Hello,

We are a small joinery selling solid-wood tables and cabinets in pale hardwood. Customers keep asking for a wall clock to go with them, so we want a wooden one of our own. We expect to sell about 400 a year at €95, and each may cost us €35 at most, parts and labour together.

It will hang in kitchens and living rooms, where the air goes from 35 to 65 percent humidity over the year. People should be able to read hours and minutes from 4 m. It may lose or gain two minutes a month. We want no cable. Whatever it runs on should be sold in any supermarket and last at least eight months. Owners must be able to renew it and set the time by hand, without taking any part off the clock.

Our cartons take 340 mm across. On the wall the clock may stand out 40 mm, hands included, and weigh up to 1.3 kg, as many will hang on plasterboard. We supply one wall screw with a 4 mm shank and an 8 mm head, and the clock must hang from that alone. Allow for 15 N downward in all, which covers its weight and somebody dusting it. It should lie flat on the wall without rocking, and twelve should stay on top within 2 degrees.

We have saws, a planer, presses, a lathe, a CNC router, a laser cutter, a veneer press, and sanding and spray rooms. Nearby firms do sheet metal, turning, glass, plastics, printing and plating for us, and we have accounts with hardware and clock-part wholesalers.

Please send us a design that we can build in batches.

Kind regards,
The workshop

The designer's answer:

**What the wall and the room ask**

The clock hangs from one screw. The brief allows 15 N downward; I work to 18 N. The other load is the seasons. Between 35 and 65 percent humidity, wood takes up about 5 points of moisture, and ash moves about 0.27 percent per point across the grain. A 300 mm disc therefore changes by about 4 mm. Anything fixed to it at two distant points would be strained, so I hold the works at the centre only.

**What drives the hands**

A wound eight-day movement needs attention every week, and the brief asks for eight months. A quartz movement keeps within 1 to 2 seconds a day, about a minute a month. A radio-controlled one would be closer still, but two minutes a month does not call for its price.

The motor draws about 6 mA for 47 ms each second, or 0.28 mA on average. An AAA cell of 1,200 mAh would last 4,300 hours, about six months, which is too short. An AA cell of 2,500 mAh gives 8,900 hours, about a year. I choose a standard AA movement, 56 x 56 x 16 mm, with an M8 x 0.75 bushing. It is bought complete with hanger and rubber washer. At 400 a year and €35 a clock, nothing inside it is worth making.

**A bare disc, with the works sunk in**

A glazed case would protect the hands, but it adds glass, a rim and their fitting to a tight cost. I leave the face open, so a careless duster can bend a hand. That stays open until the workshop has said whether it will bear this risk or pay for a glazed front.

A movement screwed to the back of a thin board would stand 16 mm behind it, and the clock would rock on it. So the movement goes into a pocket. The thickness follows: 16 mm of case, 1.3 mm of squeezed rubber and a 4.7 mm floor make 22 mm. An 18 mm board would leave a floor of only 0.7 mm.

The floor also has to suit the bushing, which stands 9.5 mm out of the case. Rubber, floor, a 0.5 mm washer and a 2.5 mm nut use 9.0 mm, so the nut is fully on its thread.

**How wide, and of what**

At the carton's 340 mm, the disc alone would weigh about 1.3 kg, with nothing left for the works. At 300 mm it holds 1.48 litres of wood after routing. At 0.69 g/cm³ that is 1.02 kg, and the whole clock comes to about 1.1 kg.

Veneered board would stay flatter, but the hour marks are 3 mm deep and would cut through the veneer into the core. Solid ash is pale, shows its grain, and lacks the tannin that makes oak stain beside damp steel. Three boards are edge-glued, with joints 56 mm above and 50 mm below the centre. The pocket, its guide slot and the finger relief fall between those lines, so they lie in one board.

**Keeping twelve on top**

A keyhole cut in the wood would need an undercutting tool and would hang the clock on a wooden lip. The movement's steel hanger is already paid for, but it proves too weak below, so a stronger one of the same shape takes its place. It rings the bushing, passes over the case and ends in a keyhole, where the screw seats 43 mm above the centre.

Left free, the hanger could swing round the bushing and take twelve with it. A guide slot in the dial, 16.5 mm wide for the 16 mm hanger, prevents that. The grain runs from nine to three, so the slot's width lies along the grain and hardly changes with the seasons. The same slot gives room for the screw's head.

With 0.25 mm of play at the guide and 0.25 mm at the screw, the tilt is 0.5 / 43, or 0.7 degrees.

The weight pulls on the hanger's front leaf, 15 mm from its back leaf. Taking all of that as bending in the full 16 x 1 mm strip, 18 x 15 / (16 x 1² / 6) gives 101 MPa. Mild steel sheet yields at about 140 MPa or more. Across the 8.5 mm hole for the bushing only 7.5 mm of width is left, and the whole moment would give 216 MPa there. In the supplied hanger the clamp round the bushing would have to take part of it, and rubber is too soft to rely on for that. So ours is a made part: a sheet-metal firm cuts and bends it from quarter-hard 301 stainless sheet, which yields at about 515 MPa, 2.4 times the 216. It still needs a load test. In the wood, the bushing bears with 18 / (8 x 4.7), or 0.5 MPa, which is little for ash.

**Room for the wood to move**

The pocket is 57 mm square, 0.5 mm clear of the case on each side. If the wood is cut at mid-range moisture, the pocket's top and bottom walls each move about 0.2 mm. The bushing has 0.25 mm of play in its 8.5 mm hole, so the case stays free even when it sits off centre. The pocket's walls also stop the case from turning when the nut is tightened.

The rubber washer is squeezed by 0.2 mm. The floor's thickness changes by about 0.03 mm, so the clamp stays tight as long as the rubber's own lasting set is under 0.17 mm, which isn't shown yet.

**Hands and hour marks**

Hands of our own could be laser-cut, but they would still need a collar, a keyed hole and a push-on socket. A stock black aluminium set has all three and spares us that work. The hands reach 55, 75 and 80 mm. The hour hand runs 6 mm in front of the wood, the minute hand 1.8 mm in front of that, and the second hand 2 mm further on. The second hand's cap clears the minute nut by 0.5 mm.

Twelve grooves mark the hours, from radius 100 to 140 mm, so no hand covers them. Printed numerals would be a further process. The grooves are 6 mm wide and half-round, and one ball cutter makes them.

**On the router**

The blank is routed from the back first: pocket, guide slot, a finger relief beside the cell and three 5 mm holes for the pads. It is then turned over for the marks. The offcuts are screwed down so that they cannot shift. The pocket's corners have a radius of 6.5 mm, so a 12 mm cutter can make them. Both rims are rounded to 2 mm. The disc is then sanded and oiled; oil keeps the grain visible and can be renewed by hand. Glue holds poorly on oil, so the pads are push-in rubber buffers, as on cabinet doors.

**Putting it together**

1. Let the oil cure, then push the three pads into their holes in the back, one at twelve and two low.
2. Lay the hanger and the rubber washer over the bushing.
3. Put the movement in from behind, with the hanger in its guide.
4. Add the front washer and tighten the nut.
5. Push on the hour hand, fit the minute hand and its nut, and push on the second hand, all at twelve.
6. Put in the cell and set the time with the thumbwheel on the back.

**Check against the brief**

- **Width, 340 mm:** met, 300 mm, and about 302 mm in the dampest room.
- **Depth, 40 mm:** met, 33.9 mm from the wood's back to the front of the second hand's cap, and 35.9 mm from the wall with the pads.
- **Mass, 1.3 kg:** met, about 1.1 kg.
- **15 N on the one screw:** met by calculation, and to be load-tested. At 18 N the hanger's full strip sees 101 MPa and its section at the bushing's hole 216 MPa, with no help from the clamp, and its sheet yields at about 515 MPa. The supplied hanger would not do. The keyhole passes the 8 mm head and takes the 4 mm shank.
- **Twelve on top within 2 degrees:** play takes 0.7 degrees. The screw is only 43 mm above the centre, so 1 mm of imbalance in the wood adds 1.3 degrees and uses up the limit. To be tested; a disc that is further out must be lightened at the back, on its heavy side.
- **Flat on the wall:** clear of the case by calculation; the cupping is to be tested. The back is flush as cut, with no margin; in the driest room the case may stand about 0.1 mm proud, and the disc may cup. Three 2 mm pads near the rim carry the back, two of them low, as the weight swings the clock's foot against the wall and it would swivel on a single one. They leave 2 - 0.1, or 1.9 mm, at the case. One point of moisture between front and back would bow the disc by 0.0027 x 300² / (8 x 22), or 1.4 mm. Whether the pads outdo the cupping in a real room, and hold still when a duster pushes the rim between them, is to be tested.
- **Humidity:** clearances hold by calculation, and so does the clamp if the rubber keeps enough of its squeeze; to be tested through a winter.
- **Legible at 4 m:** the 2.8 mm minute hand covers 2.4 arc minutes, and a good eye resolves about one. The marks show only by their shadow, and the minute hand stops 25 mm short of them. To be tested.
- **Two minutes a month:** about one expected; to be tested.
- **Eight months' running:** about twelve expected; to be tested. It runs without a cable, on one AA cell, which any supermarket sells.
- **Renewing and setting by hand:** no part has to come off. With the clock off its screw, the cell comes out backward and the thumbwheel is open. But the case bares only about the rear 3 mm of the cell's side, short of its widest line, so a fingertip's grip on it is to be tested. If it slips, a pull ribbon must be added under the cell.
- **€35:** not costed; the prices of all parts and the hours of work have to be added up before release. The bought movement, the stock hands and the open face serve it; the stronger hanger and the pads add to it.

The push-on fits of the hour and second hands also need a trial. I estimate 40 N and 8 N to seat them. The nut and washer at the centre stay partly visible.

**Two tests before the first sale**

The hanger's load test and the pads' trial on a wall both hold up the first sale: the hanger because a clock could fall, the pads because it could rock.

design.py (build123d, millimetres) builds the pieces and their assembly, and ends with product, the parts list, where each made piece names the folder of its shop programs. Its other words: bodies: what moves as one, the first standing still; joins: how the copies of a body hold; joints: a tree, each at 0 in the pose drawn; flexible: thin and springy; couples: gears, screws, belts and cables; order: each copy with the way it comes from, and how far; show: about six seconds of the product at work; stands: false if it is held, hung or bolted down; mounted: what a wall, door or bench holds; yearly: how many are made in a year; spec: the ratings, loads, sizes and flows of such a product.

FILE: design.py
"""Frameless ash wall clock. Each piece is drawn with z toward the viewer and y toward twelve o'clock."""
from build123d import *


# Dial
DIAL_D, EDGE_R, GLUE_LINES = 300, 2, (56, -50)
DIAL_T = 22  # takes the movement flush, so that only the pads touch the wall
MARKERS, MARKER_IN, MARKER_OUT, MARKER_W = 12, 100, 140, 6
POCKET_PLAY, CENTRE_HOLE = 0.5, 8.5  # a side round the movement's case; for its bushing
GUIDE_W, GUIDE_TOP = 16.5, 54  # a slot that keeps the hanger under twelve and takes the wall screw's head
RELIEF_W, RELIEF_BOTTOM, RELIEF_DEPTH = 20, -42, 8  # for a finger at the cell

# Standard 56 mm quartz movement: bushing M8 x 0.75, hour seat 5, minute seat M3.5 x 0.35 with flats 2.8, seconds pin 0.9
CASE_W, CASE_T, CASE_R, RECESS_W = 56, 16, 6, 16.5  # the recess in its front takes the hanger
BUSHING_D, BUSHING_PITCH, BUSHING_L, HEAD_AF, HEAD_T = 8, 0.75, 9.5, 10, 2
HOUR_TUBE_D, HOUR_TUBE_L, HOUR_SEAT_D, HOUR_SEAT_L = 5.5, 12.5, 5, 2.5
MINUTE_TUBE_D, MINUTE_TUBE_L, SHOULDER_L, MINUTE_BORE, MINUTE_BORE_L = 4, 16, 14.3, 2, 5.5
SEAT_D, SEAT_PITCH, SEAT_FLATS = 3.5, 0.35, 2.8
PIN_D, PIN_L, PIN_TIP_L, LEAD_IN, SHAFT_ROOT, SHAFT_PLAY = 0.9, 14.3, 1, 0.2, 6, 0.1
WHEEL_D, WHEEL_T, WHEEL_AT, WHEEL_STEM, WHEEL_NOTCHES, WHEEL_SUNK = 12, 2, (-19, 12), 3, 20, 0.5
CELL_D, CELL_L, CELL_PIP_D, CELL_PIP_L = 14.3, 50.3, 5.1, 1.2  # AA (LR6)
BAY_W, BAY_L, BAY_Y, BAY_STEP, CATCH_R, CATCH_L, CATCH_AT = 14.8, 53, -19, 3.5, 0.8, 10, 3
CONTACT_W, CONTACT_T, CONTACT_R, CONTACT_PRESS = 6, 0.3, 10, 0.3  # drawn nearly as fitted; the bought contacts take any AA cell, 49.2 to 50.5 long

# The centre fixing that is sold with the movement, and our own hanger, shaped like the one supplied
WASHER_D, WASHER_T, NUT_AF, NUT_T = 14, 0.5, 11, 2.5
MINUTE_NUT_D, MINUTE_NUT_T = 6, 1.2  # its knurl is left out
CUSHION_D, CUSHION_T, CUSHION_SQUEEZE = 20, 1.5, 0.2  # soft rubber, squeezed by a quarter turn of the nut
HANGER_W, HANGER_T, HANGER_R, HANGER_HOLE = 16, 1, 1, 8.5
KEY_D, KEY_SLOT, KEY_Y, KEY_RISE = 8.5, 4.5, 38, 5  # keyhole for a 4 mm wall screw

# Push-in rubber buffers, as on cabinet doors, that carry the back on the wall
PAD_D, PAD_T, PAD_STEM_L, PAD_HOLE, PAD_HOLE_DEPTH, PAD_GRIP = 8, 2, 6, 5, 7, 0.1
PAD_AT = ((0, 130), (113, -65), (-113, -65))  # at twelve, and two low

# Stock stamped hands for that movement; the angles run clockwise from twelve
HAND_T, SECOND_T = 0.5, 0.3  # the second hand is lighter, to spare the motor
HOUR_L, HOUR_TAIL, HOUR_W, HOUR_HUB, HOUR_ANGLE = 55, 15, 3.5, 10, 318
MINUTE_L, MINUTE_TAIL, MINUTE_W, MINUTE_HUB, MINUTE_ANGLE = 75, 16, 2.8, 8, 222
SECOND_L, SECOND_TAIL, SECOND_W, SECOND_HUB, SECOND_ANGLE = 80, 31, 1.8, 6, 78
SECOND_TIP_W, WEIGHT_W, WEIGHT_FROM = 0.9, 2.8, 9
CAP_D, CAP_T, CAP_R = 6.5, 0.8, 0.5
COLLAR_GRIP, MINUTE_PLAY, SOCKET_GRIP = 0.05, 0.05, 0.02  # the hands' holes against their seats
CAP_SPIGOT, CAP_RIM, CAP_RIM_T = 3, 4, 0.3
SOCKET_D, SOCKET_L, SOCKET_DEPTH, SOCKET_SEAM = 1.3, 5.5, 3, 0.1

POCKET_W, POCKET_R = CASE_W + 2 * POCKET_PLAY, CASE_R + POCKET_PLAY
POCKET_DEPTH = CASE_T + CUSHION_T - CUSHION_SQUEEZE
CASE_Z = CASE_T - DIAL_T  # the movement's front face
CELL_Z = -CASE_T + BAY_W / 2
HOUR_Z = CASE_Z + HOUR_TUBE_L - HAND_T
MINUTE_Z = CASE_Z + SHOULDER_L
SECOND_Z = CASE_Z + PIN_L + SOCKET_L - SOCKET_DEPTH
UP = (Align.CENTER, Align.CENTER, Align.MIN)
DOWN = (Align.CENTER, Align.CENTER, Align.MAX)


def make_dial():
    # Routed in one from three edge-glued boards, grain along x; their flush glue lines are left out
    with BuildPart() as marker:  # half-round groove
        with BuildSketch():
            SlotOverall(MARKER_OUT - MARKER_IN, MARKER_W)
            split(bisect_by=Plane.XZ)
        revolve(axis=Axis.X)
    with BuildPart() as dial:
        Cylinder(DIAL_D / 2, DIAL_T, align=DOWN)
        fillet(dial.edges().filter_by(GeomType.CIRCLE), EDGE_R)
        with PolarLocations((MARKER_IN + MARKER_OUT) / 2, MARKERS):
            add(marker.part, mode=Mode.SUBTRACT)
        with BuildSketch(Plane.XY.offset(-DIAL_T)):
            RectangleRounded(POCKET_W, POCKET_W, POCKET_R)
            with Locations((0, GUIDE_TOP / 2)):
                SlotOverall(GUIDE_TOP, GUIDE_W, rotation=90)
        extrude(amount=POCKET_DEPTH, mode=Mode.SUBTRACT)
        with BuildSketch(Plane.XY.offset(-DIAL_T)):
            with Locations((0, RELIEF_BOTTOM / 2)):
                SlotOverall(-RELIEF_BOTTOM, RELIEF_W, rotation=90)
        extrude(amount=RELIEF_DEPTH, mode=Mode.SUBTRACT)
        with Locations(*[(x, y, -DIAL_T) for x, y in PAD_AT]):
            Cylinder(PAD_HOLE / 2, PAD_HOLE_DEPTH, align=UP, mode=Mode.SUBTRACT)
        Hole(CENTRE_HOLE / 2)
    return dial.part


# Bought parts, except the hanger


def bar(start, end, width):
    """A straight stretch of a hand, along y."""
    with BuildSketch(mode=Mode.PRIVATE) as stretch:
        with Locations((0, (start + end) / 2)):
            Rectangle(width, end - start)
    return stretch.sketch


def make_hour_hand():
    """One stamping; its drawn collar is pushed on the hour seat as far as the shoulder."""
    bore = HOUR_SEAT_D - COLLAR_GRIP
    with BuildPart() as hand:
        with BuildSketch():
            add(bar(-HOUR_TAIL, HOUR_L, HOUR_W))
            Circle(HOUR_HUB / 2)
        extrude(amount=HAND_T)
        Cylinder(bore / 2 + HAND_T, HOUR_SEAT_L - HAND_T, align=DOWN)
        Hole(bore / 2)
    return hand.part


def make_minute_hand():
    with BuildSketch() as hole:  # the flats key the hand, and the nut holds it against the shoulder
        Circle((SEAT_D + MINUTE_PLAY) / 2)
        Rectangle(SEAT_FLATS + MINUTE_PLAY, MINUTE_HUB, mode=Mode.INTERSECT)
    with BuildPart() as hand:
        with BuildSketch():
            add(bar(-MINUTE_TAIL, MINUTE_L, MINUTE_W))
            Circle(MINUTE_HUB / 2)
            add(hole.sketch, mode=Mode.SUBTRACT)
        extrude(amount=HAND_T)
    return hand.part


def make_second_hand():
    with BuildPart() as hand:
        with BuildSketch():
            Polygon((SECOND_W / 2, 0), (SECOND_TIP_W / 2, SECOND_L), (-SECOND_TIP_W / 2, SECOND_L), (-SECOND_W / 2, 0), align=None)
            add(bar(-WEIGHT_FROM, 0, SECOND_W))
            add(bar(-SECOND_TAIL, -WEIGHT_FROM, WEIGHT_W))
            Circle(SECOND_HUB / 2)
            Circle(CAP_SPIGOT / 2, mode=Mode.SUBTRACT)
        extrude(amount=SECOND_T)
    return hand.part


def make_second_cap():
    """Comes fixed in the second hand; its thin tube springs on the seconds pin at an open seam, and bottoms on the tip."""
    with BuildPart() as cap:
        with Locations((0, 0, SECOND_T)):
            Cylinder(CAP_D / 2, CAP_T, align=UP)
        fillet(cap.edges().sort_by(Axis.Z)[-1], CAP_R)
        Cylinder(CAP_SPIGOT / 2, SECOND_T, align=UP)
        Cylinder(CAP_RIM / 2, CAP_RIM_T, align=DOWN)
        Cylinder(SOCKET_D / 2, SOCKET_L, align=DOWN)
        with BuildSketch(Plane.XY.offset(-SOCKET_L)):
            Circle((PIN_D - SOCKET_GRIP) / 2)
            add(bar(0, SOCKET_D, SOCKET_SEAM))
        extrude(amount=SOCKET_DEPTH, mode=Mode.SUBTRACT)
    return cap.part


def make_hanger():
    """Rings the bushing, runs back over the case and rises along the wall, inside the dial's guide slot."""
    bend = HANGER_R + HANGER_T / 2
    front, back = -HANGER_T / 2, HANGER_T / 2 - CASE_T
    step, eye = CASE_W / 2 + bend, KEY_Y + KEY_RISE
    with BuildPart() as hanger:
        with BuildSketch(Plane.YZ):
            with BuildLine():
                FilletPolyline((-HANGER_W / 2, front), (step, front), (step, back), (eye + HANGER_W / 2, back), radius=bend)
                offset(amount=HANGER_T / 2)
            make_face()
        extrude(amount=HANGER_W / 2, both=True)
        with BuildSketch():
            SlotCenterPoint((0, eye / 2), (0, 0), HANGER_W)
            Circle(HANGER_HOLE / 2, mode=Mode.SUBTRACT)
            with Locations((0, KEY_Y)):
                Circle(KEY_D / 2, mode=Mode.SUBTRACT)
            SlotCenterPoint((0, KEY_Y + KEY_RISE / 2), (0, KEY_Y), KEY_SLOT, mode=Mode.SUBTRACT)
        extrude(amount=-CASE_T, mode=Mode.INTERSECT)
    return hanger.part


def ring(outside, bore, top, bottom=0):
    with BuildPart() as piece:
        with BuildSketch(Plane.XY.offset(bottom)):
            Circle(outside / 2)
            Circle(bore / 2, mode=Mode.SUBTRACT)
        extrude(amount=top - bottom)
    return piece.part


def make_cushion_washer():
    return ring(CUSHION_D, CENTRE_HOLE, CUSHION_T)


def make_movement_case():
    with BuildPart() as case:
        with BuildSketch():
            RectangleRounded(CASE_W, CASE_W, CASE_R)
        extrude(amount=-CASE_T)
        with BuildSketch():  # the hanger's recess
            SlotCenterPoint((0, CASE_W / 4), (0, 0), RECESS_W)
        extrude(amount=-HANGER_T, mode=Mode.SUBTRACT)
        Cylinder(BUSHING_D / 2, SHAFT_ROOT, align=DOWN, mode=Mode.SUBTRACT)
        with BuildSketch(Plane.XY.offset(-SHAFT_ROOT)):  # seat of the bushing's head
            RegularPolygon(HEAD_AF / 2, 6, major_radius=False)
        extrude(amount=HEAD_T, mode=Mode.SUBTRACT)
        with Locations((0, BAY_Y, CELL_Z)):  # cell bay, open to the back
            Cylinder(BAY_W / 2, BAY_L, rotation=(0, 90, 0), mode=Mode.SUBTRACT)
            Box(BAY_L, BAY_W, BAY_W / 2, align=DOWN, mode=Mode.SUBTRACT)
        with Locations((0, -CASE_W / 2, -CASE_T)):  # the lower wall is stepped down, and bares the cell
            Box(BAY_L, BAY_W, BAY_STEP, align=UP, mode=Mode.SUBTRACT)
        with Locations((0, BAY_Y - BAY_W / 2, CELL_Z - CATCH_AT)):  # rounded catch on the bay's thin wall
            Cylinder(CATCH_R, CATCH_L, rotation=(0, 90, 0))
        with Locations((*WHEEL_AT, -CASE_T)):
            Cylinder(WHEEL_D / 2 + 1, WHEEL_SUNK + WHEEL_T + SHAFT_PLAY, align=UP, mode=Mode.SUBTRACT)
            Cylinder((WHEEL_STEM + SHAFT_PLAY) / 2, WHEEL_SUNK + SHAFT_ROOT, align=UP, mode=Mode.SUBTRACT)
    return case.part


def make_bushing():
    with BuildPart() as bushing:
        with BuildSketch(Plane.XY.offset(-SHAFT_ROOT)):
            RegularPolygon(HEAD_AF / 2, 6, major_radius=False)
        extrude(amount=HEAD_T)
        with Locations((0, 0, -SHAFT_ROOT)):
            Cylinder(BUSHING_D / 2, SHAFT_ROOT + BUSHING_L, align=UP)
        Hole((HOUR_TUBE_D + SHAFT_PLAY) / 2)
    return bushing.part


def make_hour_tube():
    with BuildPart() as tube:
        Cylinder(HOUR_SEAT_D / 2, HOUR_TUBE_L, align=UP)
        chamfer(tube.edges().sort_by(Axis.Z)[-1], LEAD_IN)
        with Locations((0, 0, -SHAFT_ROOT)):
            Cylinder(HOUR_TUBE_D / 2, SHAFT_ROOT + HOUR_TUBE_L - HOUR_SEAT_L, align=UP)
        Hole((MINUTE_TUBE_D + SHAFT_PLAY) / 2)
    return tube.part


def make_minute_tube():
    with BuildPart() as tube:
        add(ring(MINUTE_TUBE_D, PIN_D + SHAFT_PLAY, SHOULDER_L, -SHAFT_ROOT))
        with BuildSketch(Plane.XY.offset(SHOULDER_L)):
            Circle(SEAT_D / 2)
            Rectangle(SEAT_FLATS, SEAT_D, mode=Mode.INTERSECT)
        extrude(amount=MINUTE_TUBE_L - SHOULDER_L)
        with Locations((0, 0, MINUTE_TUBE_L)):
            Hole(MINUTE_BORE / 2, MINUTE_BORE_L)
    return tube.part


def make_seconds_pin():
    with BuildPart() as pin:
        with Locations((0, 0, PIN_L - PIN_TIP_L)):
            Cylinder(PIN_D / 2, SHAFT_ROOT + PIN_L - PIN_TIP_L, align=DOWN)
            Cone(PIN_D / 2, PIN_D / 2 - LEAD_IN, PIN_TIP_L, align=UP)
    return pin.part


def make_thumbwheel():
    with BuildPart() as wheel:
        with BuildSketch():
            Circle(WHEEL_D / 2)
            with PolarLocations(WHEEL_D / 2, WHEEL_NOTCHES):
                Circle(WHEEL_T / 4, mode=Mode.SUBTRACT)
        extrude(amount=WHEEL_T)
        Cylinder(WHEEL_STEM / 2, SHAFT_ROOT, align=UP)
    return wheel.part


def make_cell_contact():
    """A bowed leaf on the bay's end wall; the cell presses it back."""
    bow = (BAY_L - CELL_L) / 2 + CONTACT_PRESS
    with BuildPart() as contact:
        with BuildSketch(Plane.XZ):
            with Locations((bow - CONTACT_R, 0)):
                Circle(CONTACT_R)
                Circle(CONTACT_R - CONTACT_T, mode=Mode.SUBTRACT)
            split(bisect_by=Plane.YZ)
        extrude(amount=CONTACT_W / 2, both=True)
    return contact.part


def make_cell():
    with BuildPart() as cell:
        Cylinder(CELL_D / 2, CELL_L - CELL_PIP_L, align=UP)
        Cylinder(CELL_PIP_D / 2, CELL_L, align=UP)
    return cell.part


def make_front_washer():
    return ring(WASHER_D, BUSHING_D + SHAFT_PLAY, WASHER_T)


def make_fixing_nut():
    with BuildPart() as nut:
        with BuildSketch():
            RegularPolygon(NUT_AF / 2, 6, major_radius=False, rotation=90)
        extrude(amount=NUT_T)
        Cone(NUT_AF / 2 + 2 * NUT_T, NUT_AF / 2, NUT_T, align=UP, mode=Mode.INTERSECT)
        Hole(BUSHING_D / 2)
    return nut.part


def make_minute_nut():
    return ring(MINUTE_NUT_D, SEAT_D, MINUTE_NUT_T)


def make_pad():
    with BuildPart() as pad:
        Cylinder(PAD_D / 2, PAD_T, align=DOWN)
        Cylinder((PAD_HOLE + PAD_GRIP) / 2, PAD_STEM_L, align=UP)
    return pad.part


def at(z, angle=0, x=0, y=0):
    """A place z in front of the dial's face, turned clockwise by angle."""
    return Location((0, 0, DIAL_D / 2), (90, 0, 0)) * Location((x, y, z), (0, 0, -angle))


if __name__ == "__main__":
    contact = make_cell_contact()
    pad = make_pad()
    assembly = Compound(children=[
        at(0) * make_dial(),  # Dial-1
        *[at(-DIAL_T, 0, x, y) * pad for x, y in PAD_AT],  # Pad
        at(CASE_Z) * make_movement_case(),  # Movement case-1
        at(CASE_Z) * make_bushing(),  # Bushing-1
        at(CASE_Z) * make_hour_tube(),  # Hour tube-1
        at(CASE_Z, MINUTE_ANGLE) * make_minute_tube(),  # Minute tube-1
        at(CASE_Z) * make_seconds_pin(),  # Seconds pin-1
        at(CASE_Z - CASE_T + WHEEL_SUNK, 0, *WHEEL_AT) * make_thumbwheel(),  # Thumbwheel-1
        *[at(CASE_Z + CELL_Z, angle, x, BAY_Y) * contact for angle, x in ((0, -BAY_L / 2), (180, BAY_L / 2))],  # Cell contact
        at(CASE_Z + CELL_Z, 0, -CELL_L / 2, BAY_Y) * Rot(0, 90, 0) * make_cell(),  # Cell-1
        at(CASE_Z) * make_hanger(),  # Hanger-1
        at(CASE_Z) * make_cushion_washer(),  # Cushion washer-1
        at(0) * make_front_washer(),  # Front washer-1
        at(WASHER_T) * make_fixing_nut(),  # Fixing nut-1
        at(HOUR_Z, HOUR_ANGLE) * make_hour_hand(),  # Hour hand-1
        at(MINUTE_Z, MINUTE_ANGLE) * make_minute_hand(),  # Minute hand-1
        at(MINUTE_Z + HAND_T) * make_minute_nut(),  # Minute nut-1
        at(SECOND_Z, SECOND_ANGLE) * make_second_hand(),  # Second hand-1
        at(SECOND_Z, SECOND_ANGLE) * make_second_cap(),  # Second cap-1
    ])

MOVEMENT = "quartz clock movement 56 x 56 x 16 with hanger recess, 1.5 V, 16 mm shaft"
SECOND_HAND = "black clock second hand 80 mm with capped socket for a 0.9 pin"
MOVEMENT_PARTS = ["Movement case-1", "Bushing-1", "Hour tube-1", "Minute tube-1", "Seconds pin-1", "Thumbwheel-1", "Cell contact-1", "Cell contact-2"]
PADS = ["Pad-1", "Pad-2", "Pad-3"]
CENTRE, FRONT, BACK = [0, 0, DIAL_D / 2], [0, -1, 0], [0, 1, 0]


def thread(male, d, pitch, start, end):
    return [{"male": male, "d": d, "pitch": pitch, "from": [0, 0, start], "to": [0, 0, end]}]


product = {
    "name": "Ash wall clock",
    "yearly": 400,
    "pieces": {
        "Dial": {"folder": "dial", "material": "ash", "finish": "ash"},
        "Hour hand": {"bought": "black clock hour hand 55 mm with collar for a 5 mm seat", "material": "aluminium 5052-H32", "finish": "black paint"},
        "Minute hand": {"bought": "black clock minute hand 75 mm for a 3.5 x 2.8 seat", "material": "aluminium 5052-H32", "finish": "black paint"},
        "Second hand": {"bought": SECOND_HAND, "material": "aluminium 5052-H32", "finish": "black paint"},
        "Second cap": {"bought": SECOND_HAND, "material": "brass C260", "finish": "black paint"},
        "Hanger": {"folder": "hanger", "material": "stainless spring steel 301", "finish": "stainless steel"},  # quarter hard, so that it can be bent
        "Pad": {"bought": "push-in rubber door buffer 8 x 2 for a 5 mm hole, white", "material": "rubber EPDM", "finish": "white plastic"},
        "Cushion washer": {"bought": "rubber washer 8.5 x 20 x 1.5, supplied with the movement", "material": "rubber EPDM", "finish": "black rubber"},
        "Movement case": {"bought": MOVEMENT, "material": "ABS", "finish": "black plastic", "grams": 22},
        "Bushing": {"bought": MOVEMENT, "material": "brass C360", "finish": "brass", "threads": thread(True, BUSHING_D, BUSHING_PITCH, 0, BUSHING_L)},
        "Hour tube": {"bought": MOVEMENT, "material": "acetal (POM)", "finish": "white plastic"},
        "Minute tube": {"bought": MOVEMENT, "material": "brass C360", "finish": "brass", "threads": thread(True, SEAT_D, SEAT_PITCH, SHOULDER_L, MINUTE_TUBE_L)},
        "Seconds pin": {"bought": MOVEMENT, "material": "stainless steel 304", "finish": "steel"},
        "Thumbwheel": {"bought": MOVEMENT, "material": "acetal (POM)", "finish": "dark grey plastic"},
        "Cell contact": {"bought": MOVEMENT, "material": "stainless spring steel 301", "finish": "nickel", "flexible": True},
        "Cell": {"bought": "CELL AA"},
        "Front washer": {"bought": "shim washer DIN 988 8 x 14 x 0.5", "material": "stainless steel 304", "finish": "stainless steel"},
        "Fixing nut": {"bought": "clock fixing nut M8 x 0.75", "material": "brass C360", "finish": "nickel", "threads": thread(False, BUSHING_D, BUSHING_PITCH, 0, NUT_T)},
        "Minute nut": {"bought": "open knurled minute hand nut M3.5 x 0.35", "material": "brass C360", "finish": "nickel", "threads": thread(False, SEAT_D, SEAT_PITCH, 0, MINUTE_NUT_T)},
    },
    "bodies": {
        "dial": ["Dial-1", *PADS],
        "hours": ["Hour tube-1", "Hour hand-1"],
        "minutes": ["Minute tube-1", "Minute hand-1", "Minute nut-1"],
        "seconds": ["Seconds pin-1", "Second cap-1", "Second hand-1"],
        "thumbwheel": ["Thumbwheel-1"],
    },
    "joins": [
        ["Hour hand-1", "Hour tube-1", "press"],  # a friction seat on which a finger can line the hand up
        ["Second cap-1", "Seconds pin-1", "press"],  # pushed on with a finger: the split tube springs open
        ["Cell-1", "Movement case-1", "snap"],  # past the catch on the bay's wall, between the spring contacts
        *[[name, "Dial-1", "press"] for name in PADS],  # pushed in with a thumb
    ],
    "joints": [
        {"name": "seconds", "type": "hinge", "on": "dial", "moves": "seconds", "at": CENTRE, "axis": BACK},
        {"name": "minutes", "type": "hinge", "on": "dial", "moves": "minutes", "at": CENTRE, "axis": BACK},
        {"name": "hours", "type": "hinge", "on": "dial", "moves": "hours", "at": CENTRE, "axis": BACK},
        {"name": "setting", "type": "hinge", "on": "dial", "moves": "thumbwheel", "at": list(at(0, 0, *WHEEL_AT).position), "axis": BACK},
    ],
    "couples": [
        {"follows": "minutes", "drive": "seconds", "ratio": 1 / 60, "between": ["Minute tube-1", "Seconds pin-1"]},
        {"follows": "hours", "drive": "minutes", "ratio": 1 / 12, "between": ["Hour tube-1", "Minute tube-1"]},
        {"follows": "setting", "drive": "minutes", "ratio": 15 / 13, "between": ["Thumbwheel-1", "Minute tube-1"]},
    ],

    "order": [
        {"put": ["Dial-1"]},
        {"put": PADS, "from": BACK, "travel": 20},
        {"group": "movement", "steps": [
            {"put": MOVEMENT_PARTS},
            {"put": ["Hanger-1"], "from": FRONT, "travel": 40},
            {"put": ["Cushion washer-1"], "from": FRONT, "travel": 20}]},
        {"put": ["@movement"], "from": BACK, "travel": 40},
        {"put": ["Front washer-1"], "from": FRONT, "travel": 15},
        {"put": ["Fixing nut-1"], "from": FRONT, "travel": 15},
        {"put": ["Hour hand-1"], "from": FRONT, "travel": 15},
        {"put": ["Minute hand-1"], "from": FRONT, "travel": 10},
        {"put": ["Minute nut-1"], "from": FRONT, "travel": 10},
        {"put": ["Second hand-1", "Second cap-1"], "from": FRONT, "travel": 10},
        {"put": ["Cell-1"], "from": BACK, "travel": 20},
    ],
    "show": [{"move": {"seconds": 360}, "seconds": 2, "steady": True}, {"move": {"seconds": 3600}, "seconds": 4, "steady": True}],
    "stands": False,
    "mounted": ["Hanger-1"],  # it hangs by its keyhole on one wall screw, which is left out
    "spec": {"size": [DIAL_D, None, DIAL_D], "grams": 1100, "volts": 1.5, "loads": [{"on": "Dial-1", "newtons": 18, "way": [0, 0, -1]}]},
}
